Hi, we keep getting the same request from university field labs working in crops, woodland and quarries. They want a four-wheeled outdoor robot platform that arrives with its sensors on and leaves room for their own gear. I'd like us to build 250 a year. It should carry 75 kg on firm ground and 20 kg over rough ground, do 1 m/s, turn on the spot and run for 3 hours. Batteries must be changed by hand in the field, without tools. With the full load it has to climb 12 degrees, and 25 degrees empty. If someone hits stop there, or the power drops out, it must be down to a crawl of 0.2 m/s or less within two seconds.

It has to pass a 750 mm gate and fit a van bay 1.1 m long and 1.05 m high. Keep it under 90 kg without load, with 110 mm of ground clearance. It works in rain (IP44) and from -10 to 40 °C. On board are two survey antennas, 150 mm across with 5/8-11 mounts, which need open sky and at least 450 mm between centres. There is also a lidar looking forward from 700 mm or higher, a stereo camera, a second camera, a flat scanner low at the front, and a fanless computer of 164 x 170 x 58 mm that must stay dry. The labs' own brackets are made for 8 mm slots and M6 screws.

Aim for a build cost of 7,000 euros without sensors and computers. We have a normal machine and fabrication shop, printers and an electronics bench. Outside we can get castings, mouldings, forgings, extrusions, gears, stampings, rubber, spinning and any finish.

---

**What the ground asks of the drive**

The mass budget is 50 kg for the base, 6 for the deck and 12 for frame and sensors, 68 kg in all. Adding up the pieces gives about 71 kg, an estimate until one is weighed. To leave room for error and for the brakes still to come, I size with 78 kg empty and 153 kg loaded.

At 12 degrees the loaded robot needs 153 x 9.81 x sin 12° = 312 N, plus some 73 N of rolling drag. On a 165 mm wheel radius that is 32 N m a side. Empty at 25 degrees it is 30 N m.

Steered wheels would need pivots and linkages, and would still not turn on the spot easily, so all four wheels are fixed and it steers by skidding. That sets the peak. With a friction of 0.7 the tyres resist with 0.7 x 1,501 N x 0.256 m = 269 N m. Over the 555 mm track that is 485 N, or 80 N m a side. I choose 24 V planetary gearmotors of 33 N m rated, 80 N m peak and 58 rpm, which give 1.0 m/s on 330 mm tyres.

There is no suspension, so on rough ground two diagonal wheels may carry everything. With 20 kg aboard and a 2 g bump that is 98 x 9.81 x 2 / 2 = 960 N a wheel. The tyres are rated for 130 kg, or 1,275 N.

One motor at each wheel would avoid belts. But a single wheel with grip may have to use a whole side's 80 N m, so each motor would need the full size. Two such gearmotors, 210 mm long with encoder, take 420 mm end to end, and the tub is 410 mm wide inside. One motor a side, staggered 112 mm fore and aft, fits and halves the number of motors and drivers.

**Belts with 32 mm under the axles**

Chains would need oil beside the electronics, so I use steel-cord polyurethane belts, 8 mm pitch and 36 mm wide. The floor lies 32 mm below the axle centres. A 30-tooth pulley has a pitch radius of 38 mm and would cut into it; 22 teeth give 28 mm, or 29.6 mm over the belt's back.

At stall on one wheel the belt pulls 80 N m / 28 mm = 2,860 N, so each span needs 1,430 N to stay taut. I set 1,900 N at 20 °C. The aluminium tub shrinks more than the cord: 1.2 MN x 12.4 ppm x 30 K takes off 445 N at -10 °C and leaves 1,455 N. At 40 °C there are 2,200 N, and 3,630 N in the tight span at stall, against 4,000 N allowed.

An idler would bend the cord backwards. Instead each axle housing slides 3 mm either way on the side plate, pushed by an M8 set screw and locked by four M6 screws, all reached from outside. The axle pulleys have no flanges: at 54.6 mm they pass the 56.2 mm slot, so an axle unit comes out whole.

The two belts of a side run next to each other, so one pulley sits 41 mm further in. With a single axle length its overhang from the inner bearing would be 73 mm, and 4.4 kN x 73 mm on a 20 mm shaft is about 410 MPa. I make two lengths, each with its pulley against the inner bearing. The overhang is then 32 mm to the bearing's middle, or 180 MPa at most. That is below yield for 42CrMo4, but it reverses with each turn, and fatigue at the keyway's end, 2 mm from the bearing, must be worked out before release. The short axle loads its inner bearing most: 4.4 x 83.5 / 51.5 = 7.1 kN from the belt and up to 2 from a skidding wheel, on a double-row 4204 with 12.5 kN static rating.

The drive pulley's shaft gets an outboard bearing too. Its plate is dowelled to the motor plate by two spigoted stays, so the pair is aligned on the bench and not by the tub's welds.

**Stopping on a hill**

Spring brakes on both motors would hold the robot still, but cost more and have only about 32 mm of room behind each encoder. The cost aim decided for relays alone. When stop, key or supply drops out, each motor is closed through 0.47 ohm. With the motor's own 0.22 ohm, 31 A flow at full speed: 31² x 0.69 W / 6.07 rad/s = 109 N m a side. One second later a second relay bridges the resistor, and braking rises to about 340 N m for each m/s. The slopes ask for 26 and 27 N m, so it creeps at about 0.1 m/s. It doesn't stand still, and must be parked on the level or chocked. Up to 153 kg on the creep can trap someone below, so both motors need spring brakes after all, to hold what the relays have slowed. Through the 79:1 gearbox 27 N m is 0.34 N m at the motor, so 0.5 N m a brake would hold. But a brake that drops at once adds 0.5 x 79 = 40 N m to the relays' 109, and the gearmotor bears only 80. So the resistor must grow, without too hard a jolt when it is bridged, and the brake may have to drop later. That and the fit in the 32 mm have to be worked out, and the brakes must be in before release; the model below lacks them.

**A dry box that opens**

A moulded or cast tub needs a large tool, which 250 a year would pay for slowly. Laser-cut and bent 5052 needs none. Side plates of 5 mm and a 3 mm pan weigh 7.7 kg; the same in steel adds 15 kg, and 86 kg is more than the drives are sized for. The covers are 2 mm sheet on foam. Wherever a screw clamps foam, a 2 mm spacer stops the squeeze at two thirds of its 3 mm. Shaft seals close the housings, and four duckbill valves drain the floor.

The supply is two lithium iron phosphate blocks of 12.8 V 24 Ah, together 2 x 12.8 V x 24 Ah = 614 Wh. Lead blocks of this size cost less, but hold a nominal 480 Wh, and I would expect their low-voltage cut-out after about 2.3 h. One cased pack would be 154 mm thick and wouldn't pass the 124 x 188 mm hatch; single blocks of 77 x 181 mm do. Wing screws, T-handled plugs and a cam buckle replace tools, and pulling either plug makes the robot dead.

The computer stands in a bay between two bulkheads, above the motors. A lid in the deck reaches its ports and the outlets' fuses. Ten leads from above enter the bay through split seals in the deck and cross no bulkhead, so once unplugged they lift off with it.

**Antennas, sensors and load**

A single post would carry both antennas on long arms, and slotted profile is weak in twist when the robot skids round. I use a portal: two 40 mm profile posts at the deck's edges and a cross bar, with the antennas 520 mm apart on top. Lidar and stereo camera hang on the bar, the second camera on a post, and the flat scanner under the deck's nose.

The posts stand on two 450 mm rails of the same profile, whose free upper slots take the labs' load on risers. The rails sit 60 mm outside the deck's screw lines. Half the load, 368 N, bends the 6 mm deck with 368 x 60 / (450 x 6² / 6) = 8 MPa on average, and more near the screws.

Other processes follow the volume. Profiles are sawn, and housings and axles turned. Rim halves are spun on one mandrel, with the valve's hole drilled only in the outer one. Gaskets are die-cut. The lidar bracket and marker holder are sintered PA12, with no mould. Motors, belts, pulleys, bearings, tyres, relays and switches are bought.

**Putting it together**

Weld and coat the tub. Lower in each drive unit with its belts on, push the axle units in from outside, tension and lock them, then fit the guards. Trays, batteries and bay floor follow, then covers, bumpers, rails and wheels. The deck comes with its frame built on. Last come the mast's sensors, the leads, the lid and the shelf above it. Four screws and three plugs free the shelf for service.

**Against the brief**

- Size: met. 990 of 1,100 mm long, 671 of 750 mm wide over the antennas, 930 of 1,050 mm high.
- Mass: met by estimate, about 71 kg of 90; to be weighed.
- Clearance: met on round tyres. 130 mm under the pan, 124 mm at the rubber drain valves, of 110 asked; that the full load flattens the tyres by less than 14 mm is to be measured.
- Payload, 75 and 20 kg: met by calculation (960 of 1,275 N on a tyre, on average 8 of 240 MPa in the deck); to be tested.
- Speed: 1.0 m/s by calculation, with nothing in hand for tyres that flatten under load; to be worked out from the motor's curve and tested.
- Climbing: met by calculation for short climbs. At 32 N m before belt losses, of 33 rated, nothing is left in hand, so long climbs with the full load are to be tested for motor heat.
- Turning on the spot: met by calculation with full load up to a friction of about 0.65, since rolling drag takes 6 of the 80 N m; it needs peak torque and so works only briefly. Grippier ground needs a wider arc, and there the brief is missed: 0.7 already asks 86 N m. Will the labs accept that with the full load, or pay for stronger gearmotors and tighter belts? At 86 N m the tight span would see 3,070 + 445 + 300 = 3,815 N at 40 °C, so close to the 4,000 allowed that the belts must be checked first.
- Stop on a slope: met by calculation, about 0.1 m/s soon after one second, against 0.2 within two; to be tested with a larger resistor, as the one drawn overloads the gearmotors. Standing still there, which the safety of people below asks, is missed until the brakes are in.
- Run time: met at a mean of 160 W, but not shown for steady driving with the full load: devices and coils take 76 W and rolling 75 W, before losses still to be worked out. 3 h at 160 W take 480 of the blocks' 614 Wh, which last 3.8 h, or 614 / 180 = 3.4 h if the brakes' coils come to draw 20 W. The blocks must be tested for fit through the hatch, at the drives' 62 A peak and at -10 °C, where they give less.
- Battery change without tools: met as drawn, though the blocks pass the hatch with only 3.5 mm on each side; to be tried by hand.
- IP44, and with it a dry computer: to be tested. Router, second computer and sensors stand in the open and must be bought to IP44 or housed.
- -10 to 40 °C: the belts pass on paper, but the 25 N to spare at the cold end is less than the error in setting a span, so the setting must rise to about 2,070 N, midway between what -10 and 40 °C allow. That adds 8 % to the belts' loads on axles and bearings given above, and stall at -10 °C is to be tested. There is no fan, so the electronics at 40 °C are to be tested. The lithium blocks mustn't be charged below 0 °C, so the charger is used indoors. A long loaded descent in frost can charge them too; how slowly it must be driven is to be worked out. Cold or freshly charged blocks may also shut that charge out. The supply then rises, the drivers may switch off, and the robot would run away downhill. So the control board must drop the brake relays above 30 V, which is to be worked out and tested before release.
- Antennas 520 mm apart (450 asked) with nothing fitted above them, lidar at 776 mm (700 asked), both cameras, and the flat scanner's beam at 346 mm: met.
- 8 mm slots for M6: met on the frame rails. Gear that reaches across the shelf needs risers, to clear the devices there.
- Cost: not costed; parts and the hours for 250 a year must be priced against the 7,000 euros. Sheet without moulds and two motors in place of four serve it; the lithium blocks add to it, and the brakes will.

design.py (build123d, millimetres) builds the pieces and their assembly, and ends with product, the parts list, where each made piece names the folder of its shop programs. Its other words: bodies: what moves as one, the first standing still; joins: how the copies of a body hold; joints: a tree, each at 0 in the pose drawn; couples: gears, screws, belts and cables; rolls: how it runs on the floor; cables: drawn only; order: each copy with the way it comes from, and how far; show: about six seconds of the product at work; along: threaded on before the wire is fixed; carries: the load of its use; yearly: how many are made in a year; spec: the ratings, loads, sizes and flows of such a product; drives: what moves each axis; tools: tool points with their payload. Part 1 of 4:

FILE: design.py
"""Four-wheeled skid-steer outdoor robot with a sensor portal. X forward, Y left, Z up, origin on the floor between the wheels."""
import math
from collections import defaultdict
from functools import cache

from build123d import *


# ---- Wheels
WHEELBASE, TRACK, TYRE_D, TYRE_W = 512, 555, 330, 114
AXLE_X, AXLE_Z, WHEEL_Y = WHEELBASE / 2, TYRE_D / 2, TRACK / 2
LUGS, TYRE_RING, CARCASS_R = 14, 130, 151
LUG_ROWS = [(-6, -27, 9), (10, -20, 14), (28, -11, 15), (44, -3, 18), (60, 1, 22)]  # across the tread, degrees round it, width
RIM_T, RIM_BEND, RIM_HOLE, BEAD_R = 1.5, 3, 48.4, 76  # 6 inch rim
RIM_LINE = [(85, 49), (83.5, 41.5), (74.5, 41), (74, 26), (67, 19), (66.5, RIM_T), (RIM_HOLE / 2, RIM_T)]
RIM_PCD, HUB_PCD, RING_BORE = 92, 36, 76
VALVE_R, VALVE_Z, VALVE_TIP, VALVE_BEND, VALVE_D, VALVE_FOOT, VALVE_HOLE = 48, 11.5, 38, 16, 7.7, 10.5, 11  # TR87 stem, bent square; Schrader thread 8V1 to ISO 4570
PLATE_D, PLATE_T, NOTCH_AT, NOTCH_R, PILOT_D = 122, 6, 54, 26, 17
VALVE_ANGLES, LUG_ANGLES = {1: -18, -1: -13}, {1: 0, -1: 183}  # front and rear

# ---- Tub
TUB_Y, WALL, PAN_T, PAN_BEND = 210, 5, 3, 4
BELLY, TOP, TOP_X, SLOPE, END_X, CHIN, BELLY_X = 130, 364, 265, 40, 404, 172, 350
INSIDE, FLOOR = TUB_Y - WALL, BELLY + PAN_T
KNEE = TOP - (END_X - TOP_X) * math.tan(math.radians(SLOPE))
GASKET_T, GASKET_GAP, STOP_D, STOP_HOLE, STRIP_W = 3, 2, 12, 11.6, 16  # the screws clamp through spacers, held in the foam, which leave it two thirds of its thickness
PAN_LIP = KNEE - GASKET_GAP / math.cos(math.radians(SLOPE))  # the ledges end on its outer edge, and shed the rain there
PAN_LINE = [(-END_X, PAN_LIP), (-END_X, CHIN), (-BELLY_X, BELLY), (BELLY_X, BELLY), (END_X, CHIN), (END_X, PAN_LIP)]
DRAIN_HOLE, DRAINS = 8, [(x, y) for x in (-325, 325) for y in (-150, 150)]
BAY_X, BAY_Z, BELT_WAY = 148, 226, (96, 214)  # half length and floor of the bay; inner edge and top of the belts' way
GROMMET_HOLE, GROMMET_BORE = 30, 24
WAYS = {"right": (-186, 262), "left": (186, 262), "high": (-72, 306), "low right": (-45, 190), "low left": (45, 190)}  # cable holes of a bulkhead
LEDGE_W, LEDGE_T, LEDGE_S, COVER_PITCH, LEDGE_GASKET = 20, 8, 91, 65, (8, 179)  # places down the slope
LEDGE_FROM, LEDGE_TO = 4.5, (END_X - TOP_X + GASKET_GAP * math.sin(math.radians(SLOPE))) / math.cos(math.radians(SLOPE))
SUNK_HEAD, SUNK_HOLE = 10, 5.5  # DIN 7991 M5
SHEET, BEND = 2, 3
COVER_PLAY, COVER_FOOT = 0.7, 358  # room for the weldment's tolerance; where a cover ends under the chin
COVER_Y = INSIDE - COVER_PLAY
COVER_LIP, LIP_Z = 249, TOP - GASKET_GAP - SHEET  # the flange under the end rail
DOOR_Y, DOOR_START, TONGUE_Z, TONGUE_L = 102, 12, 217, 13
HATCH = (108, 124, 188)  # middle down the slope, length, width
LATCHES = [(36, -80), (36, 80)]
STOP_AT, KEY_AT, POWER_AT, STATUS_AT = (46, 150), (102, 150), (46, -150), (118, -150)
SWITCH_HOLE, WINDOW, WINDOW_CUT, STATUS_POSTS = 22.3, (96, 34), (62, 20), [(-40, 0), (40, 0)]
BUMPER_X, BUMPER_Z, BUMPER_D, BUMPER_WALL = 482.5, 228, 25, 2
BUMPER_Y, BUMPER_TIP, BUMPER_SWEEP, BUMPER_BEND = 190, 85, 25, 65
STUB_Y, STUB_D, STUB_BORE = 116, 20, 15
PEG_D, PEG_L, PEG_COLLAR, PEG_THREAD, PEG_SCREW = 14.6, 30, 5, 11, 22.5  # the pin that a stub slips over, so short that a cover slides off it under the deck
PEG_OUTLINE = [(STUB_D / 2, 0), (STUB_D / 2, PEG_COLLAR), (PEG_D / 2, PEG_COLLAR), (PEG_D / 2, PEG_L - 1), (PEG_D / 2 - 1, PEG_L)]
GIRDER_H, GIRDER_T, GROOVE = 35, 12, (2 * DOOR_Y + 12, 5, 9)  # the beam behind a bumper, and its groove for the door's tongue
GIRDER_HOLES, GROOVE_Z = [(s * STUB_Y, BUMPER_Z - PAN_LIP) for s in (-1, 1)], TONGUE_Z - SHEET - PAN_LIP
SOCKET, SOCKET_AT, SOCKET_HOLES = (36, 48, 16), (0, -11), [(-9.5, 0), (9.5, 0)]  # charge socket
SOCKET_SCREWS = [(x, SOCKET_AT[1]) for x, _ in SOCKET_HOLES]
PLUG_YS, PLUG_L, PLUG_GRIP, POLE_Y = (48, -48), 36, (8, 60, 24), 7.5  # front and rear block; the T-handle's bar: diameter, length, height
SEAT_X, SEAT_Z, SEAT_STEP = 373, 192, 212  # the battery sockets stand upright under the hatch, behind the way that the blocks tip out
SEAT_LINE = [(SEAT_X + SHEET, SEAT_Z - 16), (SEAT_X + SHEET, SEAT_STEP), (END_X - PAN_T - GIRDER_T, SEAT_STEP), (END_X - PAN_T - GIRDER_T, PAN_LIP - 2)]
SEAT_SCREWS = [(y + x, z) for y in PLUG_YS for x, z in SOCKET_SCREWS]

# ---- Belts
# The stall torque of 80 N m on one wheel pulls 2860 N, so a span needs 1430 N to stay taut. It is set to 1900 N at 20 C, which stretches the belts by 0.9 and 1.3 mm.
# Steel cord (1.2 MN) follows half of the tub's shrinkage: 1455 N are left at -10 C; at 40 C there are 2200 N, and 3630 N at stall, of the 4000 N that a belt bears.
PITCH, TEETH, BELT_W, BELT_BACK, BELT_LAND = 8, 22, 36, 1.55, 0.69  # round teeth, 8M
BELT_TOOTH = [(2.9, 0), (2.2, 1.9), (1, 3.1)]
PITCH_R = TEETH * PITCH / (2 * math.pi)
PULLEY_FACE, PULLEY_FLANGE, PULLEY_D, PULLEY_BOSS, PULLEY_SCREW = 38, 1.5, 60, (28, 4), 20
TRACK_MID, TRACK_GAP = 148, PULLEY_FACE + 2 * PULLEY_FLANGE  # from the robot's middle plane
TRACKS, BELT_TEETH = {way: TRACK_MID + way * TRACK_GAP / 2 for way in (-1, 1)}, {-1: 72, 1: 100}  # -1: the short belt, with the long axle; 1: the long belt

# ---- Axle unit, as distances from the robot's middle plane
AXLE_D, COLLAR_D, SLIP, TIGHT, LEAD_IN = 20, 25, 0.02, 0.01, 0.5  # play of a slip fit, interference of bearing seats and keyways
BEARING_OUT, BEARING_W, INNER_W, BEARING_D, SHOULDER_D, SEAT_FLOAT = 245, 14, 18, 47, 41, 0.1  # 6204 outside, double-row 4204 at the pulley
BEARING_IN = {way: z + PULLEY_FACE / 2 + PULLEY_BOSS[1] for way, z in TRACKS.items()}  # each inner bearing stands against its pulley
AXLE_IN = {way: z - PULLEY_FACE / 2 + 1 for way, z in TRACKS.items()}  # short of the pulley's face, so that the end screw clamps pulley, bearings and spacer
HUB_D, HUB_T, HUB_OUT, END_THREAD, END_WASHER = 48, 10, WHEEL_Y + RIM_T, 24, (9, 28, 3)  # the hub is one with the axle
COLLAR_IN, HUB_IN, AXLE_TIP = BEARING_OUT + BEARING_W, HUB_OUT - HUB_T, HUB_OUT + PLATE_T + LEAD_IN
HOUSING_OUT, HOUSING_D, SEAL_W = 267, 56, 7
FLANGE_D, FLANGE_T, FLANGE_FLAT, FLANGE_SLOT, FLANGE_HOLES = 116, 12, 33, 6.6, [(x, y) for x in (-42, 42) for y in (-24, 24)]  # the slots lie so far out that a collet nut passes the nose
TAKE_UP, JACK_BLOCK, JACK_D, JACK_L = 3, (16, 24, 16), 8, 20  # a housing slides so far each way, pushed by a set screw in a block on the side plate
JACK_X = FLANGE_D / 2 + TAKE_UP + 1 + JACK_BLOCK[0] / 2
KEY_W, KEY_SUNK, KEYWAY_TOP, AXLE_KEY, DRIVE_KEY = 6, 3.5, 12.8, 36, 70  # DIN 6885
KEY_AT_AXLE = {way: z + 3 + AXLE_KEY / 2 for way, z in AXLE_IN.items()}
SPACER_D, SPACER_WALL, SPACER_L = 25, 2, {way: BEARING_OUT - z - INNER_W for way, z in BEARING_IN.items()}
SHANK_LINE = {way: [(AXLE_D / 2 - LEAD_IN, z), ((AXLE_D - SLIP) / 2, z + LEAD_IN), ((AXLE_D - SLIP) / 2, BEARING_IN[way] - 1.2), ((AXLE_D + TIGHT) / 2, BEARING_IN[way] - 0.1),
                    ((AXLE_D + TIGHT) / 2, COLLAR_IN), (COLLAR_D / 2 - LEAD_IN, COLLAR_IN), (COLLAR_D / 2, COLLAR_IN + LEAD_IN), (COLLAR_D / 2, HUB_IN)] for way, z in AXLE_IN.items()}
HUB_LINE = [(HUB_D / 2, HUB_IN), (HUB_D / 2, HUB_OUT - LEAD_IN), (HUB_D / 2 - LEAD_IN, HUB_OUT), ((PILOT_D - 0.2) / 2, HUB_OUT), ((PILOT_D - 0.2) / 2, AXLE_TIP - LEAD_IN),
            ((PILOT_D - 0.2) / 2 - LEAD_IN, AXLE_TIP)]
HOUSING_SKIN = {way: [(HOUSING_D / 2 - 0.1 - LEAD_IN, z - LEAD_IN), (HOUSING_D / 2 - 0.1, z), (HOUSING_D / 2 - 0.1, TUB_Y), (FLANGE_D / 2, TUB_Y), (FLANGE_D / 2, TUB_Y + FLANGE_T),
                      (HOUSING_D / 2, TUB_Y + FLANGE_T), (HOUSING_D / 2, HOUSING_OUT - 1), (HOUSING_D / 2 - 1, HOUSING_OUT)] for way, z in BEARING_IN.items()}
SEAT_R = (BEARING_D - TIGHT) / 2
INNER_SEAT = {way: [(SEAT_R + LEAD_IN, z - LEAD_IN), (SEAT_R, z), (SEAT_R, z + INNER_W + SEAT_FLOAT), (SHOULDER_D / 2, z + INNER_W + SEAT_FLOAT)] for way, z in BEARING_IN.items()}
OUTER_SEAT = [(SEAT_R + LEAD_IN, HOUSING_OUT), (SEAT_R, HOUSING_OUT - LEAD_IN), (SEAT_R, BEARING_OUT), (SHOULDER_D / 2, BEARING_OUT)]

# ---- Drive unit
MOTOR_X, MOTOR_Z, MOTOR_FACE = -56, 178, 92
GEARBOX_D, GEARBOX_L, MOTOR_D, MOTOR_L, ENCODER_L, MOTOR_PILOT, MOTOR_PCD = 80, 85, 77, 105, 20, 50, 65
MOTOR_HOLES = [(sx * MOTOR_PCD / 2 * math.sqrt(0.5), sy * MOTOR_PCD / 2 * math.sqrt(0.5)) for sx, sy in ((1, 1), (-1, 1), (-1, -1), (1, -1))]
CHEEK_T, CHEEK_W, CHEEK_FEET, CHEEK_TOPS, CHEEK_THREAD, TOP_THREAD = 10, 124, (-48, -16, 16, 48), (-45, 45), 11, 10
OUTER_CHEEK, FOOT_HOLE, PILOT_PLAY = 191, 6.4, 0.04
STAYS, STAY_FLATS, STAY_THREAD, SPIGOT_D, SPIGOT_L = [(-50, 0), (50, 0)], 16, 16, 10, 4  # a belt slides between a stay and the pulley's flanges with 5 to spare
STAY_L, SPIGOT_SEAT = OUTER_CHEEK - MOTOR_FACE - CHEEK_T, SPIGOT_L + 0.5
SPIGOT_LINE = [((SPIGOT_D - SLIP) / 2 - LEAD_IN, SPIGOT_L), ((SPIGOT_D - SLIP) / 2, SPIGOT_L - LEAD_IN), ((SPIGOT_D - SLIP) / 2, 0)]
END_BEARING, END_LIP, END_FLOAT = (17, 30, 7), 26, 0.5  # 6903, bonded on the shaft and floating in its plate
GUARD_Z = BAY_Z - SHEET
GUARD_LINE = [(2 - INSIDE, GUARD_Z), (-142, GUARD_Z), (-142, GUARD_Z - 12)]

# ---- Trays and electrics
TRAY_FROM, TRAY_TO, TRAY_Y, TRAY_WING, TRAY_TOP = 156, 346, 93.4, 184, 214
TRAY_LINE = [(-TRAY_WING, TRAY_TOP - SHEET), (-TRAY_Y, TRAY_TOP - SHEET), (-TRAY_Y, FLOOR), (TRAY_Y, FLOOR), (TRAY_Y, TRAY_TOP - SHEET), (TRAY_WING, TRAY_TOP - SHEET)]
TRAY_SCREWS = [(x, y) for x in (163, 334) for y in (-65, 65)]
BATTERY, BATTERY_X, BATTERY_POST = (77, 181, 167), -248, (24, 72)
TERMINALS, TERMINAL_D, TERMINAL_H = [(BATTERY_POST[0], s * BATTERY_POST[1]) for s in (-1, 1)], 12, 6  # with M5 inserts
BATTERY_TOP = FLOOR + SHEET + BATTERY[2]
BATTERY_GAP, BUFFER, BUFFER_Z, HANDLE_W, HANDLE_T = 0.4, (120, 100, 20), 215, 20, 2  # foam takes up the blocks' 2 mm of tolerance
BATTERY_REAR, BATTERY_FRONT = (BATTERY_X + s * (BATTERY[0] + BATTERY_GAP / 2) for s in (-1, 1))
HANDLE_LINE = [(-61, 0), (-54, 0), (-46, 18), (-26, 18), (-18, 0), (18, 0), (26, 18), (46, 18), (54, 0), (61, 0)]  # held down in the middle by the strap
CHOCK, CHOCK_X = (20, 150, 12), -TRAY_SCREWS[-1][0]
CHOCK_HOLES, CHOCK_TOP = [(x, y) for x, y in [(CHOCK_X, 0)] + [(-x, y) for x, y in TRAY_SCREWS] if x == CHOCK_X], FLOOR + SHEET + CHOCK[2]
WEBBING_W, WEBBING_T, WEBBING_SLOT, WEBBING_SCREW = 25, 1.5, 293, 276
WEBBING_LINE = [(CHOCK_X - 10, CHOCK_TOP), (BATTERY_REAR, CHOCK_TOP), (BATTERY_REAR, BATTERY_TOP + HANDLE_T), (BATTERY_FRONT, BATTERY_TOP + HANDLE_T),
                (-BAY_X, WEBBING_SLOT - 3), (-BAY_X, WEBBING_SCREW - 10)]
BLOCK_FUSE, BLOCK_FUSE_OUT = (20, 36, 14), 55.5  # on each plus post, reaching inward; where its lead is bolted on
FUSE_TANG, FUSE_CAP = TERMINAL_H + 2, (10.5, 3)  # the seat of its screw, and the cap over that
FUSE_AT, CONTACTOR_AT, MINUS_AT, DRIVERS_AT, CONTROL_AT = (-305, -158), (-225, -158), (-174, -117), [(235, -155), (235, 155)], (255, 0)
FUSE_BASE, FUSE_WALL, FUSE_MIDDLE, FUSE_POSTS, STUD_Z = (70, 39, 16), 1.5, -5.5, {"in": (-22, 0), "50 A": (22, 0), "10 A": (22, -18)}, 26
RELAYS_AT, RESISTORS_AT, TIMERS_AT = [(315, -163), (315, 163)], [(315, -116), (315, 116)], [(232, -111), (232, 111)]
RELAY_POSTS = {"motor": (-11, 9), "driver": (-11, -9), "resistor": (11, -9), "coil": (11, 9)}
TIMER_POSTS = {"far": (-11, 0), "coil": (0, 0), "near": (11, 0)}
COMPUTER_AT, CONVERTERS_AT, OUTLETS_AT, LIDAR_BOX_AT = (-50, 45), [(-95, -95), (-10, -95)], (92, -70), (95, 128)
BAY_FLOOR, BAY_VENTS = (2 * BAY_X - 8, 344), [(92, 28), (92, 76)]  # the floor lifts out between the two harnesses, which run along the walls
BAY_SCREWS = [(x, y) for x in (-132, 132) for y in (-162, 162)]
DRIVER_POSTS = [(-40, -5), (-23, 12), (-6, -5), (11, 12)]  # B+, B-, M+, M-
FEET = {"fuse": [(-10, 0), (10, 0)], "contactor": [(-15, 0), (15, 0)], "driver": [(-35, 0), (35, 0)], "converter": [(0, -20), (0, 20)],
        "computer": [(x, y) for x in (-65, 65) for y in (-65, 65)], "router": [(-85, 0), (85, 0)], "top computer": [(-40, -40), (40, 40)],
        "minus post": [(-8, 0), (8, 0)], "relay": [(-10, 0), (10, 0)], "resistor": [(-18, 0), (18, 0)], "lidar box": [(-20, 0), (20, 0)],
        "hub": [(0, -20), (0, 20)], "stereo": [(0, -12), (0, 12)], "camera": [(0, -10), (0, 10)]}
BOARD_T, STANDOFF = 1.6, 10
CONTROL_BOARD, OUTLET_BOARD, STATUS_BOARD = (120, 100), (100, 130), (92, 30)
CONTROL_POSTS = [(x, y) for x in (-55, 55) for y in (-45, 45)]
OUTLET_POSTS = [(x, y) for x in (-45, 45) for y in (-60, 60)]
CONTROL_PLUGS = {"power": (-34, -42), "coil": (-18, -42), "status": (6, -42), "driver 1": (32, -42), "stop": (-34, 42), "driver 2": (32, 42),
                 "encoder 1": (-52, -26), "serial": (-52, 0), "encoder 2": (-52, 26)}
OUTLET_PLUGS = {"battery": (-39, -42), "button": (12, -57), "control": (39, -36), "12 V in": (-39, 14), "5 V in": (-39, 42),
                "24 V": (39, -16), "computer": (39, 2), "router": (39, 15), "lidar": (39, 28), "5 V": (39, 46)}
STATUS_PLUG = (-28, 0)

# ---- Rails, deck and portal
RAIL, RAIL_X, BEAM_X, BEAM_THREAD = 20, 267, 230, 18
RAIL_Y, END_RAIL_X, END_RAIL_Y = TUB_Y - RAIL / 2, RAIL_X - RAIL / 2, TUB_Y - RAIL - 2  # caps close an end rail's slots against the top rails
SLOTS = {20: [(3.1, 0), (3.1, 1.6), (5.5, 1.6), (5.5, 3.4), (2.6, 6.3)],  # half a slot: across, deep
         40: [(4.1, 0), (4.1, 4.5), (7, 4.5), (7, 2.2), (10.2, 2.2), (10.2, 8.2), (6.2, 12.2)]}
CORES, LIPS = {20: 4.2, 40: 6.8}, {20: 1.6, 40: 4.5}
RAIL_BORE, BAR_BORE, RAIL_SEAT = (5.5, 9), (9, 15), 6.8  # screw hole, counterbore, its depth
RAIL_TOP = TOP + RAIL
DECK_Z, DECK_T, DECK_REAR, DECK_NOSE, DECK_Y, DECK_CORNER = RAIL_TOP + GASKET_GAP, 6, -280, 455, 280, 90
DECK_TOP = DECK_Z + DECK_T
DECK_SCREWS = [(x, s * RAIL_Y) for s in (-1, 1) for x in (-185, 10, 205)]
END_RAIL_SCREWS = {end: [(end * END_RAIL_X, y) for y in (-120, 120)] for end in (1, -1)}
GASKET_SCREWS, SEAL_T = DECK_SCREWS + END_RAIL_SCREWS[1] + END_RAIL_SCREWS[-1], 1  # each on a bonded seal
DECK_WAYS, LANE_R, BUSH_D = [(-32, -150), (-30, -75)], 7.5, 28  # both lie over the bay, beside the lid
SEAL_LANES = [{0: 3, 1: 4, 2: 5, 3: 2.5, 4: 3, 5: 4, 6: 3}, {1: 4.5, 3: 3, 6: 4}]  # lane: diameter of its cable
LID, LID_AT, LID_RIM = (138, 300), (59, -5), 17  # over the fuses and the computer's ports, under the shelf
LID_HOLE = (LID[0] - 2 * LID_RIM, LID[1] - 2 * LID_RIM, 8)
LID_SCREWS = [(s * (LID[0] - LID_RIM) / 2, y) for s in (-1, 1) for y in (-120, 0, 120)]
BAR, POST_X, POST_TOP, POST_THREAD = 40, 150, 850, 20
FRAME_Y, FRAME_TOP, FRAME_L, BAR_X, BAR_Z = DECK_Y - BAR / 2, DECK_TOP + BAR, POST_X + BAR / 2 - DECK_REAR, POST_X + BAR, POST_TOP - BAR / 2
FRAME_SCREWS = [x + dx for x in (-232, 13) for dx in (-10.5, 10.5)]
TIES, TIE_SCREWS, SHELF_Y, SHELF_SCREWS = (-220, POST_X), (-120, 120), 194, (-150, 150)
SCUPPER = 30  # the ties end so far short of the frame rails: rain runs out at all four corners, and the mast's leads pass
TIE_Y = DECK_Y - BAR - SCUPPER
GUSSET_W, GUSSET_T, GUSSET_HOLE = 36, 5, 20
ROUTER_AT, TOP_COMPUTER_AT, IMU_AT, WHIP_AT = (-174, -25), (64, 0), (70, -140), (88, -185)
IMU_POST_D, IMU_POST_L, IMU_THREAD = 14, 66, 10
STUD_NECK, STUD_DISC, STUD_THREAD, STUD_PITCH = 30, 50, 15.875, 25.4 / 11  # 5/8-11 UNC survey mount
STUD_FLATS, STUD_FLATS_L = 27, 9
STUD_FOOT = [(2.3, -10), (3, -9.3), (3, -2), (2.3, -2), (2.3, 0), (STUD_NECK / 2, 0), (STUD_NECK / 2, 10), (STUD_DISC / 2, 10)]
STUD_HEAD = [(STUD_DISC / 2, 18), (6.3, 18), (6.3, 22.2), (STUD_THREAD / 2, 22.2), (STUD_THREAD / 2, 31.4), (6.3, 33)]
LIDAR, LIDAR_AT, LIDAR_SCREWS, LIDAR_BLOCK = (91, 61, 64), (202.5, -140, 808), [(29.5, -20), (29.5, 20)], (33, 56, 15, 6, 32)
STEREO, STEREO_AT, STEREO_TILT, STEREO_REACH, BRACKET_W, BRACKET_SCREWS = (42, 150, 27), (272, 776), 10, 18, 40, (-10, 10)
STEREO_LINE = [(BAR_X + BAR / 2, BAR_Z + 14), (BAR_X + BAR / 2, STEREO_AT[1] - PAN_T + (STEREO_AT[0] - BAR_X - BAR / 2) * math.tan(math.radians(STEREO_TILT))),
               (STEREO_AT[0] + STEREO_REACH, STEREO_AT[1] - PAN_T - STEREO_REACH * math.tan(math.radians(STEREO_TILT)))]
CAMERA_X, CAMERA_Z, CAMERA_SCREWS = 205, 559, (575, 595)
CAMERA_LINE = [(POST_X + BAR / 2, 606), (POST_X + BAR / 2, CAMERA_Z - PAN_T), (222, CAMERA_Z - PAN_T)]
SCANNER_X, SCANNER_DROP, HUB_BOX_AT, NOSE_HOLE = 384, 14, (327, -30), (327, -125)
HUB_BOX, HUB_PORT_Z = (34, 60, 29), -18
LEAD_PLUGS = {"USB-A plug": ((4.5, 12, 12), (8, 16, 28)), "USB-C plug": ((2.4, 8.25, 6.65), (6.4, 12, 22)), "DC plug": ((5.5, 5.5, 9.5), (9, 9, 26))}  # shell, grip
HUB_PORTS = {"camera": ("USB-A plug", -11, -1), "5 V": ("DC plug", 0, -1), "computer": ("USB-C plug", 11, -1), "scanner": ("USB-A plug", 0, 1)}  # along x, and on which end
SCANNER_HOLES = [(28 * math.cos(math.radians(a)), 28 * math.sin(math.radians(a))) for a in (0, 120, 240)]
MARKER_BASE, MARKER_SCREWS, MARKERS, MARKER_D = (360, -244), [(-28, 0), (4, 0)], [((26, 0), (26, -46)), ((26, 0), (104, -6))], 21
SEAM = 0.6  # the joint lines of bought housings
STRAPS = {-1: (730, 531, 486), 1: (755, 553)}
HOOK_Z = 785

THREADS = {3: 0.5, 4: 0.7, 5: 0.8, 6: 1, 8: 1.25}  # metric coarse pitches
LOW = (Align.CENTER, Align.CENTER, Align.MIN)
HIGH = (Align.CENTER, Align.CENTER, Align.MAX)
UP, DOWN, FLIP = (0, 0, 1), (0, 0, -1), Rot(180, 0, 0)
ENDS = {1: Plane.XZ, -1: Plane(origin=(0, 0, 0), x_dir=(-1, 0, 0), z_dir=(0, 1, 0))}  # x towards that end, y up
SIDES = {"right": Location(ENDS[1]), "left": Location(ENDS[-1])}  # z outward


# ================================================================ shared geometry
def frame(origin, z=(0, 0, 1), x=(1, 0, 0)):
    return Location(Plane(origin=origin, x_dir=x, z_dir=z))


def polar(r, degrees):
    return r * math.cos(math.radians(degrees)), r * math.sin(math.radians(degrees))


def about(centre, points):
    return [(centre[0] + x, centre[1] + y) for x, y in points]


def slope(end, s, y, h=0):
    """On the sloping end, s down from its top edge and h above it; x runs down the slope."""
    c, n = polar(1, SLOPE)
    return frame((end * (TOP_X + s * c + h * n), y, TOP - s * n + h * c), (end * n, 0, c), (end * c, 0, -n))


def slope_point(s, h=0):
    p = slope(1, s, 0, h).position
    return p.X, p.Z


COVER_LINE = [(COVER_LIP, LIP_Z), (TOP_X + (TOP - LIP_Z) / math.tan(math.radians(SLOPE)), LIP_Z), (END_X, KNEE),
              (END_X, CHIN - COVER_PLAY), (COVER_FOOT, CHIN - COVER_PLAY - (END_X - COVER_FOOT) * (CHIN - BELLY) / (END_X - BELLY_X))]
DOOR_LIFT = SHEET + GASKET_GAP
DOOR_LINE = [slope_point(DOOR_START, DOOR_LIFT), (END_X + SHEET, KNEE + DOOR_LIFT / polar(1, SLOPE)[0] - SHEET * math.tan(math.radians(SLOPE))),
             (END_X + SHEET, TONGUE_Z), (END_X + SHEET - TONGUE_L, TONGUE_Z)]
STEREO_SEAT = Pos(STEREO_AT[0], 0, STEREO_AT[1] - PAN_T) * Rot(0, STEREO_TILT, 0) * Pos(0, 0, PAN_T)


def flats(line, t, r):
    """The straights of a bent sheet whose metal lies left of line: start, end, and the bend after it (degrees, left is positive)."""
    points = [Vector(p) for p in line]
    ways = [(b - a).normalized() for a, b in zip(points, points[1:])]
    turns = [math.degrees(math.atan2(a.cross(b).Z, a.dot(b))) for a, b in zip(ways, ways[1:])]
    backs = [0, *((r + t * (a > 0)) * math.tan(math.radians(abs(a) / 2)) for a in turns), 0]
    return [(points[k] + way * backs[k], points[k + 1] - way * backs[k + 1], turn) for k, (way, turn) in enumerate(zip(ways, turns + [0]))]


def sheet_section(line, t=SHEET, r=BEND):
    """The section of that sheet, with bends of inside radius r."""
    edges, caps = [], []
    for lift in (0, t):
        runs = [(a + (b - a).normalized().rotate(Axis.Z, 90) * lift, b + (b - a).normalized().rotate(Axis.Z, 90) * lift) for a, b, _ in flats(line, t, r)]
        edges += [Edge.make_line(a, b) for a, b in runs]
        edges += [Edge.make_tangent_arc(b, (b - a).normalized(), c) for (a, b), (c, _) in zip(runs, runs[1:])]
        caps.append((runs[0][0], runs[-1][1]))
    return Face(Wire.combine(edges + [Edge.make_line(a, b) for a, b in zip(*caps)])[0])


def pierce(places, d, reach=14):
    """Round holes through a wall of the part that is being built."""
    with Locations(*places):
        Cylinder(d / 2, reach, mode=Mode.SUBTRACT)


def tap_depths(size, depth):
    """Core drill, and the depth that it is drilled to, for a blind metric thread."""
    pitch = THREADS[size]
    return round(size - pitch, 1), depth + 4 * pitch


def tapped(places, size, depth):
    """Blind threads, going in along -z of each place."""
    core, drilled = tap_depths(size, depth)
    with Locations(*places):
        Cylinder(size / 2, depth, align=HIGH, mode=Mode.SUBTRACT)
        Cylinder(core / 2, drilled, align=HIGH, mode=Mode.SUBTRACT)


def sockets(points, z, way, size=4, depth=9):
    """Tapped holes of a bought unit."""
    with Locations(*[(x, y, z + way * depth / 2) for x, y in points]):
        Cylinder(size / 2, depth, mode=Mode.SUBTRACT)


# ================================================================ tub
def make_side_plate():
    half = [(BELLY_X, BELLY), (END_X, CHIN), (END_X, KNEE), (TOP_X, TOP)]
    with BuildPart() as plate:
        with BuildSketch() as flat:
            Polygon(*half, *[(-x, y) for x, y in half[::-1]], align=None)
            fillet(flat.vertices().filter_by(lambda v: v.Y < TOP - 1), PAN_BEND + PAN_T)
            with Locations((-AXLE_X, AXLE_Z), (AXLE_X, AXLE_Z)):
                SlotCenterToCenter(2 * TAKE_UP, HOUSING_D + 0.2, mode=Mode.SUBTRACT)
                with Locations(*FLANGE_HOLES):  # for clinch nuts M6
                    Circle(4.35, mode=Mode.SUBTRACT)
            with Locations((-BEAM_X, TOP - RAIL / 2), (BEAM_X, TOP - RAIL / 2)):
                Circle(2.75, mode=Mode.SUBTRACT)
        extrude(amount=WALL)
    return plate.part


def make_tension_block():
    with BuildPart() as block:
        Box(*JACK_BLOCK, align=LOW)
        pierce([Location((0, 0, JACK_BLOCK[2] / 2), (0, 90, 0))], JACK_D, 2 * JACK_L)
    return block.part


def cheek_feet(side, plate):
    """Where the plate of a drive unit that lies so far out is screwed to the floor."""
    return [(p.X, p.Y) for p in ((SIDES[side] * Pos(MOTOR_X + u, 0, plate + CHEEK_T / 2)).position for u in CHEEK_FEET)]


FLOOR_SCREWS = [spot for side in SIDES for spot in cheek_feet(side, MOTOR_FACE)] + [(end * x, y) for end in ENDS for x, y in TRAY_SCREWS]


def bent_pan():
    with BuildPart() as pan:
        extrude(Plane.XZ * sheet_section(PAN_LINE, PAN_T, PAN_BEND), amount=INSIDE, both=True)
        pierce([Location((end * END_X, s * STUB_Y, BUMPER_Z), (0, 90, 0)) for end in ENDS for s in (-1, 1)], 9)
        pierce([(x, y, BELLY) for side in SIDES for x, y in cheek_feet(side, OUTER_CHEEK)], FOOT_HOLE)  # wide: the stays alone place a bearing plate
        pierce([(x, y, BELLY) for x, y in DRAINS], DRAIN_HOLE)
        with BuildSketch(Plane.YZ.offset(-END_X)):  # for the door's tongue
            with Locations((0, TONGUE_Z + 0.5)):
                SlotOverall(2 * DOOR_Y + 7, 6)
        extrude(amount=PAN_T, mode=Mode.SUBTRACT)
    return pan.part


def make_belly_pan():
    with BuildPart() as pan:
        add(bent_pan())
        with Locations(*[Location((x, y, BELLY), (180, 0, 0)) for x, y in FLOOR_SCREWS]):
            CounterSinkHole(SUNK_HOLE / 2, SUNK_HEAD / 2, 2 * PAN_T, 90)
    return pan.part


def make_bumper_beam():
    """Carries the bumper's pins into the side plates. Its top edge lies on the x axis, the face against the pan's lip on z = 0."""
    with BuildPart() as beam:
        Box(2 * INSIDE, GIRDER_H, GIRDER_T, align=(Align.CENTER, Align.MAX, Align.MAX))
        pierce(GIRDER_HOLES, 9, 3 * GIRDER_T)
        pierce(SOCKET_SCREWS, 3, 3 * GIRDER_T)
        pierce(SEAT_SCREWS, 4, 3 * GIRDER_T)
        with BuildSketch():  # blind, so that no water follows the tongue
            with Locations((0, GROOVE_Z)):
                SlotOverall(*GROOVE[:2])
        extrude(amount=-GROOVE[2], mode=Mode.SUBTRACT)
    return beam.part


def make_bulkhead():
    y, z = BELT_WAY
    half = [(y, FLOOR), (y, z), (INSIDE, z), (INSIDE, TOP)]
    with BuildPart() as wall:
        with BuildSketch() as flat:
            Polygon(*half, *[(-a, b) for a, b in half[::-1]], align=None)
            fillet(flat.vertices().filter_by(lambda v: abs(abs(v.X) - y) + abs(v.Y - z) < 1), 5)
            with Locations(*WAYS.values()):
                Circle(GROMMET_HOLE / 2, mode=Mode.SUBTRACT)
            with Locations((0, WEBBING_SLOT)):  # the battery strap's way, and its clinch nut
                SlotOverall(WEBBING_W + 9, 8, mode=Mode.SUBTRACT)
            with Locations((0, WEBBING_SCREW)):
                Circle(3.2, mode=Mode.SUBTRACT)
        extrude(amount=PAN_T)
    return wall.part


def make_cover_ledge():
    """Floors the slit beside a cover from under the top rail to the pan's lip, on which its mitred foot is welded."""
    top, foot = LEDGE_FROM - LEDGE_S, LEDGE_TO - LEDGE_S
    with BuildPart() as ledge:
        with BuildSketch(Plane.XZ):
            Polygon((top, 0), (top, -LEDGE_T), (foot - LEDGE_T / math.tan(math.radians(SLOPE)), -LEDGE_T), (foot, 0), align=None)
        extrude(amount=LEDGE_W / 2, both=True)
        pierce([(k * COVER_PITCH, 0, -LEDGE_T / 2) for k in (-1, 0, 1)], 5)
    return ledge.part


def make_cover_gasket():
    with BuildPart() as gasket:
        with BuildSketch():
            with Locations((sum(LEDGE_GASKET) / 2 - LEDGE_S, 0)):
                RectangleRounded(LEDGE_GASKET[1] - LEDGE_GASKET[0], LEDGE_W, 2)
            with GridLocations(COVER_PITCH, 0, 3, 1):
                Circle(STOP_HOLE / 2, mode=Mode.SUBTRACT)
        extrude(amount=GASKET_T)
    return gasket.part


def make_drain_valve():
    """Its lips let water out, and shut against spray from below."""
    r = DRAIN_HOLE / 2
    with BuildPart() as valve:
        with BuildSketch(Plane.XZ):
            Polygon((0, -1.5), (r + 1, -1.5), (r + 1, 0), (r, 0), (r, PAN_T), (r + 0.7, PAN_T), (r, PAN_T + 1), (r - 1, PAN_T + 1), (r - 1, -0.5), (0, -0.5), align=None)
        revolve(axis=Axis.Z)
        with BuildSketch(Plane.YZ):  # the bill, and its slit
            Polygon((-2.5, -1), (-1, -6), (1, -6), (2.5, -1), align=None)
        extrude(amount=r - 0.5, both=True)
        with BuildSketch(Plane.YZ):
            Polygon((-1.5, 0), (-0.3, -6), (0.3, -6), (1.5, 0), align=None)
        extrude(amount=r - 1.5, both=True, mode=Mode.SUBTRACT)
    return valve.part


def foam_pad(length, width, thick):
    with BuildPart() as pad:
        with BuildSketch():
            RectangleRounded(length, width, 2)
        extrude(amount=thick)
    return pad.part


def make_rail_gasket():
    return foam_pad(2 * COVER_Y, STRIP_W, GASKET_T)


def cover_screws(end, h=SHEET):
    return [slope(end, LEDGE_S + k * COVER_PITCH, s * (INSIDE - LEDGE_W / 2), h) for s in (-1, 1) for k in (-1, 0, 1)]


def cover(end):
    with BuildPart() as sheet:
        extrude(ENDS[end] * sheet_section(COVER_LINE), amount=COVER_Y, both=True)
        pierce(cover_screws(end), 5.5)
        pierce([Location((end * END_X, s * STUB_Y, BUMPER_Z), (0, 90, 0)) for s in (-1, 1)], STUB_D + 2)
    return sheet.part


def make_front_cover():
    with BuildPart() as front:
        add(cover(1))
    return front.part


def make_rear_cover():
    with BuildPart() as rear:
        add(cover(-1))
        with BuildSketch(Plane(slope(-1, HATCH[0], 0))):
            RectangleRounded(*HATCH[1:], 4)
        with BuildSketch(Plane(slope(-1, *STATUS_AT))):
            with Locations((5, 0)):
                RectangleRounded(WINDOW_CUT[0] - 10, WINDOW_CUT[1], 3)
            with Locations(*STATUS_POSTS):
                Circle(2.1)
        with BuildSketch(Plane(slope(-1, *KEY_AT))):  # notch for the key switch's lug
            Circle(SWITCH_HOLE / 2)
            Rectangle(3.2, 24.1 - SWITCH_HOLE / 2, align=(Align.CENTER, Align.MIN))
        extrude(amount=SHEET, mode=Mode.SUBTRACT)
        pierce([slope(-1, *STOP_AT), slope(-1, *POWER_AT)], SWITCH_HOLE)
        pierce([slope(-1, *at) for at in LATCHES], 8.7)
        with BuildSketch(Plane.YZ.offset(-END_X)):  # for the door's tongue
            with Locations((0, TONGUE_Z + 0.5)):
                SlotOverall(2 * DOOR_Y + 7, 6)
        extrude(amount=-SHEET, mode=Mode.SUBTRACT)
    return rear.part


def make_battery_door():
    with BuildPart() as door:
        extrude(ENDS[-1] * sheet_section(DOOR_LINE), amount=DOOR_Y, both=True)
        pierce([slope(-1, *at) for at in LATCHES], 6.6)
    return door.part


def make_door_gasket():
    start, end = DOOR_START + 1, HATCH[0] + HATCH[1] / 2 + 7
    with BuildPart() as gasket:
        with BuildSketch():
            with Locations(((start + end) / 2, 0)):
                RectangleRounded(end - start, 2 * DOOR_Y - 2, 4)
            with Locations((HATCH[0], 0)):
                RectangleRounded(*HATCH[1:], 4, mode=Mode.SUBTRACT)
            with Locations(*LATCHES):
                Circle(STOP_HOLE / 2, mode=Mode.SUBTRACT)
        extrude(amount=GASKET_T)
    return gasket.part


def make_status_window():
    with BuildPart() as window:
        with BuildSketch():
            RectangleRounded(*WINDOW, 4)
        extrude(amount=SHEET)
    return window.part


def bumper_points():
    dy, dx = polar(BUMPER_TIP, BUMPER_SWEEP)
    return [(-dx, -BUMPER_Y - dy), (0, -BUMPER_Y), (0, BUMPER_Y), (-dx, BUMPER_Y + dy)]


def make_bumper():
    with BuildPart() as bumper:
        with BuildLine() as path:
            FilletPolyline(*bumper_points(), radius=BUMPER_BEND)
        with BuildSketch(Plane(origin=path.wire() @ 0, z_dir=path.wire() % 0)) as ring:
            Circle(BUMPER_D / 2)
            Circle(BUMPER_D / 2 - BUMPER_WALL, mode=Mode.SUBTRACT)
        sweep(ring.sketch, path.wire())
    return bumper.part


def make_bumper_stub():
    reach = BUMPER_X - END_X
    with BuildPart() as stub:
        with BuildSketch(Plane.YZ.offset(PEG_COLLAR)):
            Circle(STUB_D / 2)
            Circle(STUB_BORE / 2, mode=Mode.SUBTRACT)
        extrude(amount=reach - 5 - PEG_COLLAR)
        pierce([Location((reach, 0, 0), (90, 0, 0))], BUMPER_D, 2 * STUB_D)  # coped to the bumper
        pierce([(PEG_SCREW, 0, -STUB_D / 2)], 6.2)  # the pin's set screw lies flush in it
    return stub.part


def make_bumper_pin():
    with BuildPart() as pin:
        with BuildSketch(Plane.XZ):
            Polygon((0, 0), *PEG_OUTLINE, (0, PEG_L), align=None)
        revolve(axis=Axis.Z)
        tapped([Rot(180, 0, 0)], 8, PEG_THREAD)
        pierce([Location((0, 0, PEG_SCREW), (0, 90, 0))], 6, STUB_D)
    return pin.part


# ================================================================ axles and wheels
def housing(way):
    """Its flange is bedded in liquid sealant over the side plate's slot."""
    with BuildPart() as body:
        with BuildSketch(Plane.XZ):
            Polygon(*HOUSING_SKIN[way], *OUTER_SEAT, *INNER_SEAT[way][::-1], align=None)
        revolve(axis=Axis.Z)
        with BuildSketch(Plane.XY.offset(TUB_Y)):
            with GridLocations(0, 2 * FLANGE_FLAT + 30, 1, 2):  # flats keep the ground clearance
                Rectangle(FLANGE_D, 30)
            with Locations(*FLANGE_HOLES):
                SlotCenterToCenter(2 * TAKE_UP, FLANGE_SLOT)
        extrude(amount=FLANGE_T, mode=Mode.SUBTRACT)
    return body.part


def make_bearing_housing():
    return housing(1)


def make_long_bearing_housing():
    return housing(-1)


HUB_HOLES = [polar(HUB_PCD / 2, 45 + 90 * k) for k in range(4)]


def axle(way):
    """The wheel is screwed to its flange; no groove weakens the shank."""
    with BuildPart() as shaft:
        with BuildSketch(Plane.XZ):
            Polygon((0, AXLE_IN[way]), *SHANK_LINE[way], *HUB_LINE, (0, AXLE_TIP), align=None)
        revolve(axis=Axis.Z)
        pierce([(x, y, HUB_IN + HUB_T / 2) for x, y in HUB_HOLES], 6)
        tapped([Pos(0, 0, AXLE_IN[way]) * Rot(180, 0, 0)], 8, END_THREAD)
        with BuildSketch(Plane.YZ.offset(AXLE_D / 2 - KEY_SUNK)):
            with Locations((0, KEY_AT_AXLE[way])):
                SlotOverall(AXLE_KEY, KEY_W - TIGHT, rotation=90)
        extrude(amount=KEY_W, mode=Mode.SUBTRACT)
    return shaft.part


def make_axle():
    return axle(1)


def make_long_axle():
    return axle(-1)


def sleeve(d, wall, length):
    with BuildPart() as tube:
        Cylinder(d / 2, length, align=LOW)
        Hole(d / 2 - wall)
    return tube.part


def make_bearing_spacer():
    return sleeve(SPACER_D, SPACER_WALL, SPACER_L[1])


def make_long_bearing_spacer():
    return sleeve(SPACER_D, SPACER_WALL, SPACER_L[-1])


RIM_HOLES = [polar(RIM_PCD / 2, 45 + 90 * k) for k in range(4)]


def make_inner_rim_half():
    """Closed all round the tube: only the outer half has the valve's hole."""
    with BuildPart() as rim:
        revolve(Plane.XZ * sheet_section(RIM_LINE, RIM_T, RIM_BEND), Axis.Z)
        pierce([(x, y, 0) for x, y in RIM_HOLES], 5.5)
    return rim.part


def make_rim_half():
    with BuildPart() as rim:
        add(make_inner_rim_half())
        pierce([Location((RIM_LINE[4][0], 0, VALVE_Z), (0, 90, 0))], VALVE_HOLE, 8)
    return rim.part


def make_wheel_plate():
    with BuildPart() as plate:
        with BuildSketch() as flat:
            Circle(PLATE_D / 2)
            with Locations((NOTCH_AT, 0)):  # room for the valve
                Circle(NOTCH_R, mode=Mode.SUBTRACT)
            fillet(flat.vertices().filter_by(lambda v: v.X > 0 and abs(v.Y) > 1), 6)
            Circle(PILOT_D / 2 + 0.05, mode=Mode.SUBTRACT)
            with PolarLocations(HUB_PCD / 2, 4):
                Circle(3.3, mode=Mode.SUBTRACT)
            with Locations(*RIM_HOLES):
                Circle(2.75, mode=Mode.SUBTRACT)
        extrude(amount=PLATE_T)
    return plate.part


def make_rim_ring():
    """Backs the inner half's disc against the air in the tyre, as the wheel plate backs the outer half's."""
    with BuildPart() as ring:
        add(sleeve(PLATE_D, (PLATE_D - RING_BORE) / 2, PLATE_T))
        pierce(RIM_HOLES, 5.5, 3 * PLATE_T)
    return ring.part


TYRE_INSIDE = [(BEAD_R + 8, 31), (96, 46), (114, 52), (130, 48), (141, 29), (145, 0)]


def both_ways(points):
    return points + [(r, -z) for r, z in points[-2::-1]]

def make_tyre():
    half = TYRE_W / 2
    with BuildPart() as lug:
        for across, turn, width in LUG_ROWS:
            crown = math.sqrt((TYRE_D / 2) ** 2 - across ** 2)
            with BuildSketch(Plane(Location((0, 0, across), (0, 0, turn)))):
                with BuildLine():
                    tips = [(math.sqrt(crown ** 2 - width ** 2 / 4), s * width / 2) for s in (-1, 1)]
                    RadiusArc(*tips, -crown)
                    Polyline(tips[1], (122, width / 2 + 7), (122, -width / 2 - 7), tips[0])
                make_face()
        loft()
        with BuildSketch(Plane.YZ):  # shoulder and root
            Polygon((169, -20), (169, 47), (TYRE_RING - 1, half - 1.8), (TYRE_RING - 1, 52), (CARCASS_R - 8, 30), (CARCASS_R - 4, -20), align=None)
        revolve(axis=Axis.Z, mode=Mode.INTERSECT)
    with BuildPart() as tyre:
        with BuildSketch(Plane.XZ):
            with BuildLine():
                Spline(*both_ways([(TYRE_RING + 1, half - 3), (141, 45), (148, 26), (CARCASS_R, 0)]))
                Spline(*both_ways(TYRE_INSIDE))
                for s in (-1, 1):
                    Polyline(*[(r, s * z) for r, z in (TYRE_INSIDE[0], (BEAD_R, 30), (BEAD_R, 37), (79, 39.8), (84.5, 40.5), (87, 49), (91, 53), (92.5, 52.5))])
                    ThreePointArc((92.5, s * 52.5), (112, s * half), (TYRE_RING - 2, s * (half - 1.4)))
                    Polyline(*[(r, s * z) for r, z in ((TYRE_RING - 2, half - 1.4), (TYRE_RING - 1.5, half - 0.4), (TYRE_RING + 0.5, half - 0.7), (TYRE_RING + 1, half - 3))])
            make_face()
        revolve(axis=Axis.Z)
        lugs = [lug.part.rotate(Axis.Z, 180 * k / LUGS, transform=True) for k in range(2 * LUGS)]
        add(lugs[::2] + [one.mirror(Plane.XY) for one in lugs[1::2]])
    return tyre.part


FOOT_R, FOOT_GRIP = RIM_LINE[5][0] - 1, 5  # the stem's root lies in the tube's rubber foot
VALVE_PATH = [(FOOT_R + FOOT_GRIP, 0, VALVE_Z), (VALVE_R, 0, VALVE_Z), (VALVE_R, 0, VALVE_TIP)]  # it points along the axle, with 13 round it for a pump's chuck
CAP_THREAD = 6
VALVE_SEAT = Pos(VALVE_R, 0, VALVE_TIP - CAP_THREAD)


def make_inner_tube():
    with BuildPart() as tube:
        for wall, mode in ((0, Mode.ADD), (1.2, Mode.SUBTRACT)):
            skin = both_ways([(r + wall * (1 if k < 2 else -1) * (k != 2), z - wall * (z > 0)) for k, (r, z) in enumerate(TYRE_INSIDE)])
            with BuildSketch(Plane.XZ):
                with BuildLine():
                    Spline(*skin)
                    Polyline(skin[0], (BEAD_R + 0.5 + wall, 28 - wall), (BEAD_R + 0.5 + wall, wall - 28), skin[-1])
                make_face()
            revolve(axis=Axis.Z, mode=mode)
        with Locations(Location((FOOT_R, 0, VALVE_Z), (0, 90, 0))):
            Cylinder(VALVE_FOOT / 2, BEAD_R + 1.2 - FOOT_R, align=LOW)
            Cylinder(VALVE_D / 2 + SLIP, FOOT_GRIP, align=LOW, mode=Mode.SUBTRACT)
    return tube.part


def make_valve_stem():
    with BuildPart() as stem:
        with BuildLine() as path:
            FilletPolyline(*VALVE_PATH, radius=VALVE_BEND)
        with BuildSketch(Plane.YZ.offset(VALVE_PATH[0][0])):
            with Locations((0, VALVE_Z)):
                Circle(VALVE_D / 2)
        sweep(path=path.wire())
    return stem.part


def make_valve_cap():
    with BuildPart() as cap:
        Cylinder(5, 11, align=LOW)
        chamfer(cap.edges().sort_by(Axis.Z)[-1], 1.5)
        Cylinder(VALVE_D / 2, CAP_THREAD, align=LOW, mode=Mode.SUBTRACT)
    return cap.part


# ================================================================ drive unit
CHEEK_FOOT_HOLES = [frame((u, FLOOR - MOTOR_Z, CHEEK_T / 2), (0, -1, 0)) for u in CHEEK_FEET]
CHEEK_TOP_HOLES = [frame((u, GUARD_Z - MOTOR_Z, CHEEK_T / 2), (0, 1, 0)) for u in CHEEK_TOPS]


def cheek(top):
    """A plate of the drive unit, round the motor's axis. Its milled foot is the datum of its bores."""
    with BuildPart() as plate:
        with BuildSketch() as flat:
            with Locations((0, (FLOOR + top) / 2 - MOTOR_Z)):
                Rectangle(CHEEK_W, top - FLOOR)
            fillet(flat.vertices().group_by(Axis.Y)[-1], 3)
        extrude(amount=CHEEK_T)
        tapped(CHEEK_FOOT_HOLES, 5, CHEEK_THREAD)
    return plate.part


def bore_seats(places, d, depth):
    """Seats with a lead-in, going in along +z of each place."""
    with Locations(*places):
        Cylinder(d / 2, depth, align=LOW, mode=Mode.SUBTRACT)
        Cone(d / 2 + LEAD_IN, d / 2, LEAD_IN, align=LOW, mode=Mode.SUBTRACT)


def make_motor_plate():
    with BuildPart() as plate:
        add(cheek(BAY_Z))
        bore_seats([(0, 0)], MOTOR_PILOT + PILOT_PLAY, CHEEK_T)
        pierce(MOTOR_HOLES, 6.6, 3 * CHEEK_T)
        bore_seats([Location((*at, CHEEK_T), (180, 0, 0)) for at in STAYS], SPIGOT_D, SPIGOT_SEAT)
        pierce(STAYS, 6.6, 3 * CHEEK_T)
    return plate.part


def make_bearing_plate():
    with BuildPart() as plate:
        add(cheek(GUARD_Z))
        Hole(END_LIP / 2)
        bore_seats([(0, 0)], END_BEARING[1] + SLIP, END_BEARING[2] + END_FLOAT)
        bore_seats(STAYS, SPIGOT_D, SPIGOT_SEAT)
        pierce(STAYS, 6.6, 3 * CHEEK_T)
        tapped(CHEEK_TOP_HOLES, 4, TOP_THREAD)
    return plate.part


def make_plate_stay():
    """Its spigots dowel the two plates together, and so put the outboard bearing on the gearbox's axis."""
    with BuildPart() as stay:
        with BuildSketch():
            RegularPolygon(STAY_FLATS / 2, 6, major_radius=False)
        extrude(amount=STAY_L)
        with BuildSketch(Plane.XZ):
            Polygon((0, -SPIGOT_L), *[(r, -z) for r, z in SPIGOT_LINE], *[(r, STAY_L + z) for r, z in SPIGOT_LINE[::-1]], (0, STAY_L + SPIGOT_L), align=None)
        revolve(axis=Axis.Z)
        tapped([Pos(0, 0, -SPIGOT_L) * Rot(180, 0, 0), Pos(0, 0, STAY_L + SPIGOT_L)], 6, STAY_THREAD)
    return stay.part


GUARD_SCREWS = [(MOTOR_X + u, -OUTER_CHEEK - CHEEK_T / 2) for u in CHEEK_TOPS]
GUARD_NUTS = [(x, y) for x, y in BAY_SCREWS if y < 0]


def make_belt_guard():
    """Roofs the belts beside the bay floor, and carries that floor's edge."""
    with BuildPart() as guard:
        extrude(Plane.YZ * sheet_section(GUARD_LINE), amount=BAY_FLOOR[0] / 2, both=True)
        pierce([(x, y, GUARD_Z) for x, y in GUARD_SCREWS], 4.5)
        pierce([(x, y, GUARD_Z) for x, y in GUARD_NUTS], 6.4)
    return guard.part


def belt_path(way):
    """Pitch line from the top of the drive pulley round the axle's pulley and back: (centre, radius, heading in, heading out)."""
    near, far = Vector(0, 0), Vector(AXLE_X - way * MOTOR_X, AXLE_Z - MOTOR_Z)
    head = math.atan2(far.Y, far.X)
    return [(near, PITCH_R, 0, head), (far, PITCH_R, head, head - math.pi), (near, PITCH_R, head - math.pi, -2 * math.pi)]


def on_wheel(centre, r, heading, lift=0):
    return centre + Vector(-math.sin(heading), math.cos(heading)) * (r + lift)


def belt_point(path, s, lift=0):
    """The point s along the pitch line and lift outside it; past the end, the line's length."""
    run = 0
    for (centre, r, a, b), after in zip(path, path[1:] + [None]):
        arc = r * (a - b)
        if s <= run + arc:
            return on_wheel(centre, r, a - (s - run) / r, lift)
        run += arc
        if after:
            straight = (on_wheel(*after[:3]) - on_wheel(centre, r, b)).length
            if s <= run + straight:
                return on_wheel(centre, r, b, lift) + Vector(math.cos(b), math.sin(b)) * (s - run)
            run += straight
    return run


def belt(way):
    path = belt_path(way)
    length = belt_point(path, math.inf)  # as tensioned
    tooth = [(-u, h) for u, h in BELT_TOOTH] + BELT_TOOTH[::-1]
    inside = [belt_point(path, (k * length / BELT_TEETH[way] + u) % length, -BELT_LAND - h) for k in range(BELT_TEETH[way]) for u, h in tooth]
    wraps = [(*path[0][:2], path[2][2] + 2 * math.pi, path[0][3]), path[1]]
    with BuildPart() as loop:
        with BuildSketch():
            with BuildLine():
                for (centre, r, a, b), after in zip(wraps, wraps[1:] + wraps[:1]):
                    ThreePointArc(*[on_wheel(centre, r, heading, BELT_BACK) for heading in (a, (a + b) / 2, b)])
                    Line(on_wheel(centre, r, b, BELT_BACK), on_wheel(*after[:3], BELT_BACK))
            make_face()
            Polygon(*[(p.X, p.Y) for p in inside[::-1]], align=None, mode=Mode.SUBTRACT)
        extrude(amount=BELT_W / 2, both=True)
    return loop.part


def make_short_belt():
    return belt(-1)


def make_long_belt():
    return belt(1)


def meshing_angle(way, wanted):
    """The angle nearest to wanted at which a groove of the axle's pulley takes a tooth of its belt."""
    path = belt_path(way)
    pitch = belt_point(path, math.inf) / BELT_TEETH[way]
    tooth = max((belt_point(path, k * pitch) for k in range(BELT_TEETH[way])), key=lambda p: p.X) - path[1][0]
    angle, step = math.degrees(math.atan2(tooth.Y, way * tooth.X)), 360 / TEETH
    return angle + step * round((wanted - angle) / step)


def toothed_wheel(width):
    tip = PITCH_R - BELT_LAND
    with BuildPart() as wheel:
        Cylinder(tip, width)
        chamfer(wheel.edges().filter_by(GeomType.CIRCLE), 1)
        with BuildSketch():
            with PolarLocations(tip, TEETH):
                SlotOverall(6.9, 5.7)
        extrude(amount=width, both=True, mode=Mode.SUBTRACT)
    return wheel.part


def keyed_bore():
    Cylinder(AXLE_D / 2, 200, mode=Mode.SUBTRACT)
    Box(KEYWAY_TOP, KEY_W, 200, align=(Align.MIN, Align.CENTER, Align.CENTER), mode=Mode.SUBTRACT)


def make_axle_pulley():
    """Without flanges it passes the side plate's slot, so an axle unit comes out whole; the drive pulley guides the belt."""
    with BuildPart() as pulley:
        add(toothed_wheel(PULLEY_FACE))
        with Locations((0, 0, PULLEY_FACE / 2)):
            Cylinder(PULLEY_BOSS[0] / 2, PULLEY_BOSS[1], align=LOW)
        keyed_bore()
    return pulley.part


def make_drive_pulley():
    with BuildPart() as pulley:
        add(toothed_wheel(2 * TRACK_GAP))
        with Locations(*[(0, 0, (s * TRACK_GAP + side * (PULLEY_FACE + PULLEY_FLANGE)) / 2) for s in (-1, 1) for side in (-1, 1)]):
            Cylinder(PULLEY_D / 2, PULLEY_FLANGE)
        keyed_bore()
        with Locations(Location((0, 0, PULLEY_SCREW), (0, 90, 0))):  # set screw, sunk in a groove
            Cylinder(2.5, PULLEY_D, align=LOW, mode=Mode.SUBTRACT)
    return pulley.part


def make_gearbox():
    with BuildPart() as box:
        Cylinder(GEARBOX_D / 2, GEARBOX_L, align=HIGH)
        chamfer(box.edges().filter_by(GeomType.CIRCLE), 1)
        Cylinder(MOTOR_PILOT / 2, 3, align=LOW)
        with Locations((0, 0, 3)):
            Cylinder(AXLE_D / 2 + 0.03, 33, align=HIGH, mode=Mode.SUBTRACT)
        sockets(MOTOR_HOLES, 0, -1, 6, 14)
    return box.part


MOTOR_TAGS = [(-MOTOR_D / 2 - 8, 0, -GEARBOX_L - MOTOR_L + z) for z in (14, 26)]
ENCODER_PLUG = (-33, 0, -GEARBOX_L - MOTOR_L - ENCODER_L / 2)


def make_motor():
    with BuildPart() as motor:
        with Locations((0, 0, -GEARBOX_L)):
            Cylinder(MOTOR_D / 2, MOTOR_L, align=HIGH)
        fillet(motor.edges().sort_by(Axis.Z)[0], 4)
        with Locations(*[Location(tag, (0, 90, 0)) for tag in MOTOR_TAGS]):
            Cylinder(3.5, 10, align=LOW)
    return motor.part


def make_encoder():
    with BuildPart() as encoder:
        with Locations((0, 0, -GEARBOX_L - MOTOR_L)):
            Cylinder(26, ENCODER_L, align=HIGH)
        with Locations(ENCODER_PLUG):
            Box(10, 16, 8, align=(Align.MIN, Align.CENTER, Align.CENTER))
    return encoder.part


def make_output_shaft():
    reach = OUTER_CHEEK - MOTOR_FACE
    with BuildPart() as shaft:
        with Locations((0, 0, reach)):
            Cylinder((AXLE_D - SLIP) / 2, reach + 30, align=HIGH)
            Cylinder(END_BEARING[0] / 2 - SLIP, END_BEARING[2], align=LOW)
        chamfer(shaft.edges().sort_by(Axis.Z)[-1], 0.5)
        with BuildSketch(Plane.YZ.offset(AXLE_D / 2 - KEY_SUNK)):
            with Locations((0, TRACK_MID - MOTOR_FACE)):
                SlotOverall(DRIVE_KEY, KEY_W - TIGHT, rotation=90)
        extrude(amount=KEY_W, mode=Mode.SUBTRACT)
    return shaft.part


# ================================================================ trays and electrics
def tray(end):
    """A hat of sheet: its floor carries, its wings guard the belts."""
    with BuildPart() as hat:
        extrude(Plane.YZ.offset(end * (TRAY_FROM + TRAY_TO) / 2) * sheet_section(TRAY_LINE), amount=(TRAY_TO - TRAY_FROM) / 2, both=True)
        pierce([(end * x, y, FLOOR) for x, y in TRAY_SCREWS], 6.4)
    return hat.part


def make_battery_tray():
    with BuildPart() as rear:
        add(tray(-1))
        pierce([(x, y, TRAY_TOP) for x, y in about(FUSE_AT, FEET["fuse"]) + about(CONTACTOR_AT, FEET["contactor"]) + about(MINUS_AT, FEET["minus post"])], 4.5)
    return rear.part


def make_electronics_tray():
    with BuildPart() as front:
        add(tray(1))
        for places, feet in ((DRIVERS_AT, "driver"), (RELAYS_AT + TIMERS_AT, "relay"), (RESISTORS_AT, "resistor")):
            pierce([(x, y, TRAY_TOP) for at in places for x, y in about(at, FEET[feet])], 4.5)
        pierce([(x, y, FLOOR) for x, y in about(CONTROL_AT, CONTROL_POSTS)], 4.2)
    return front.part
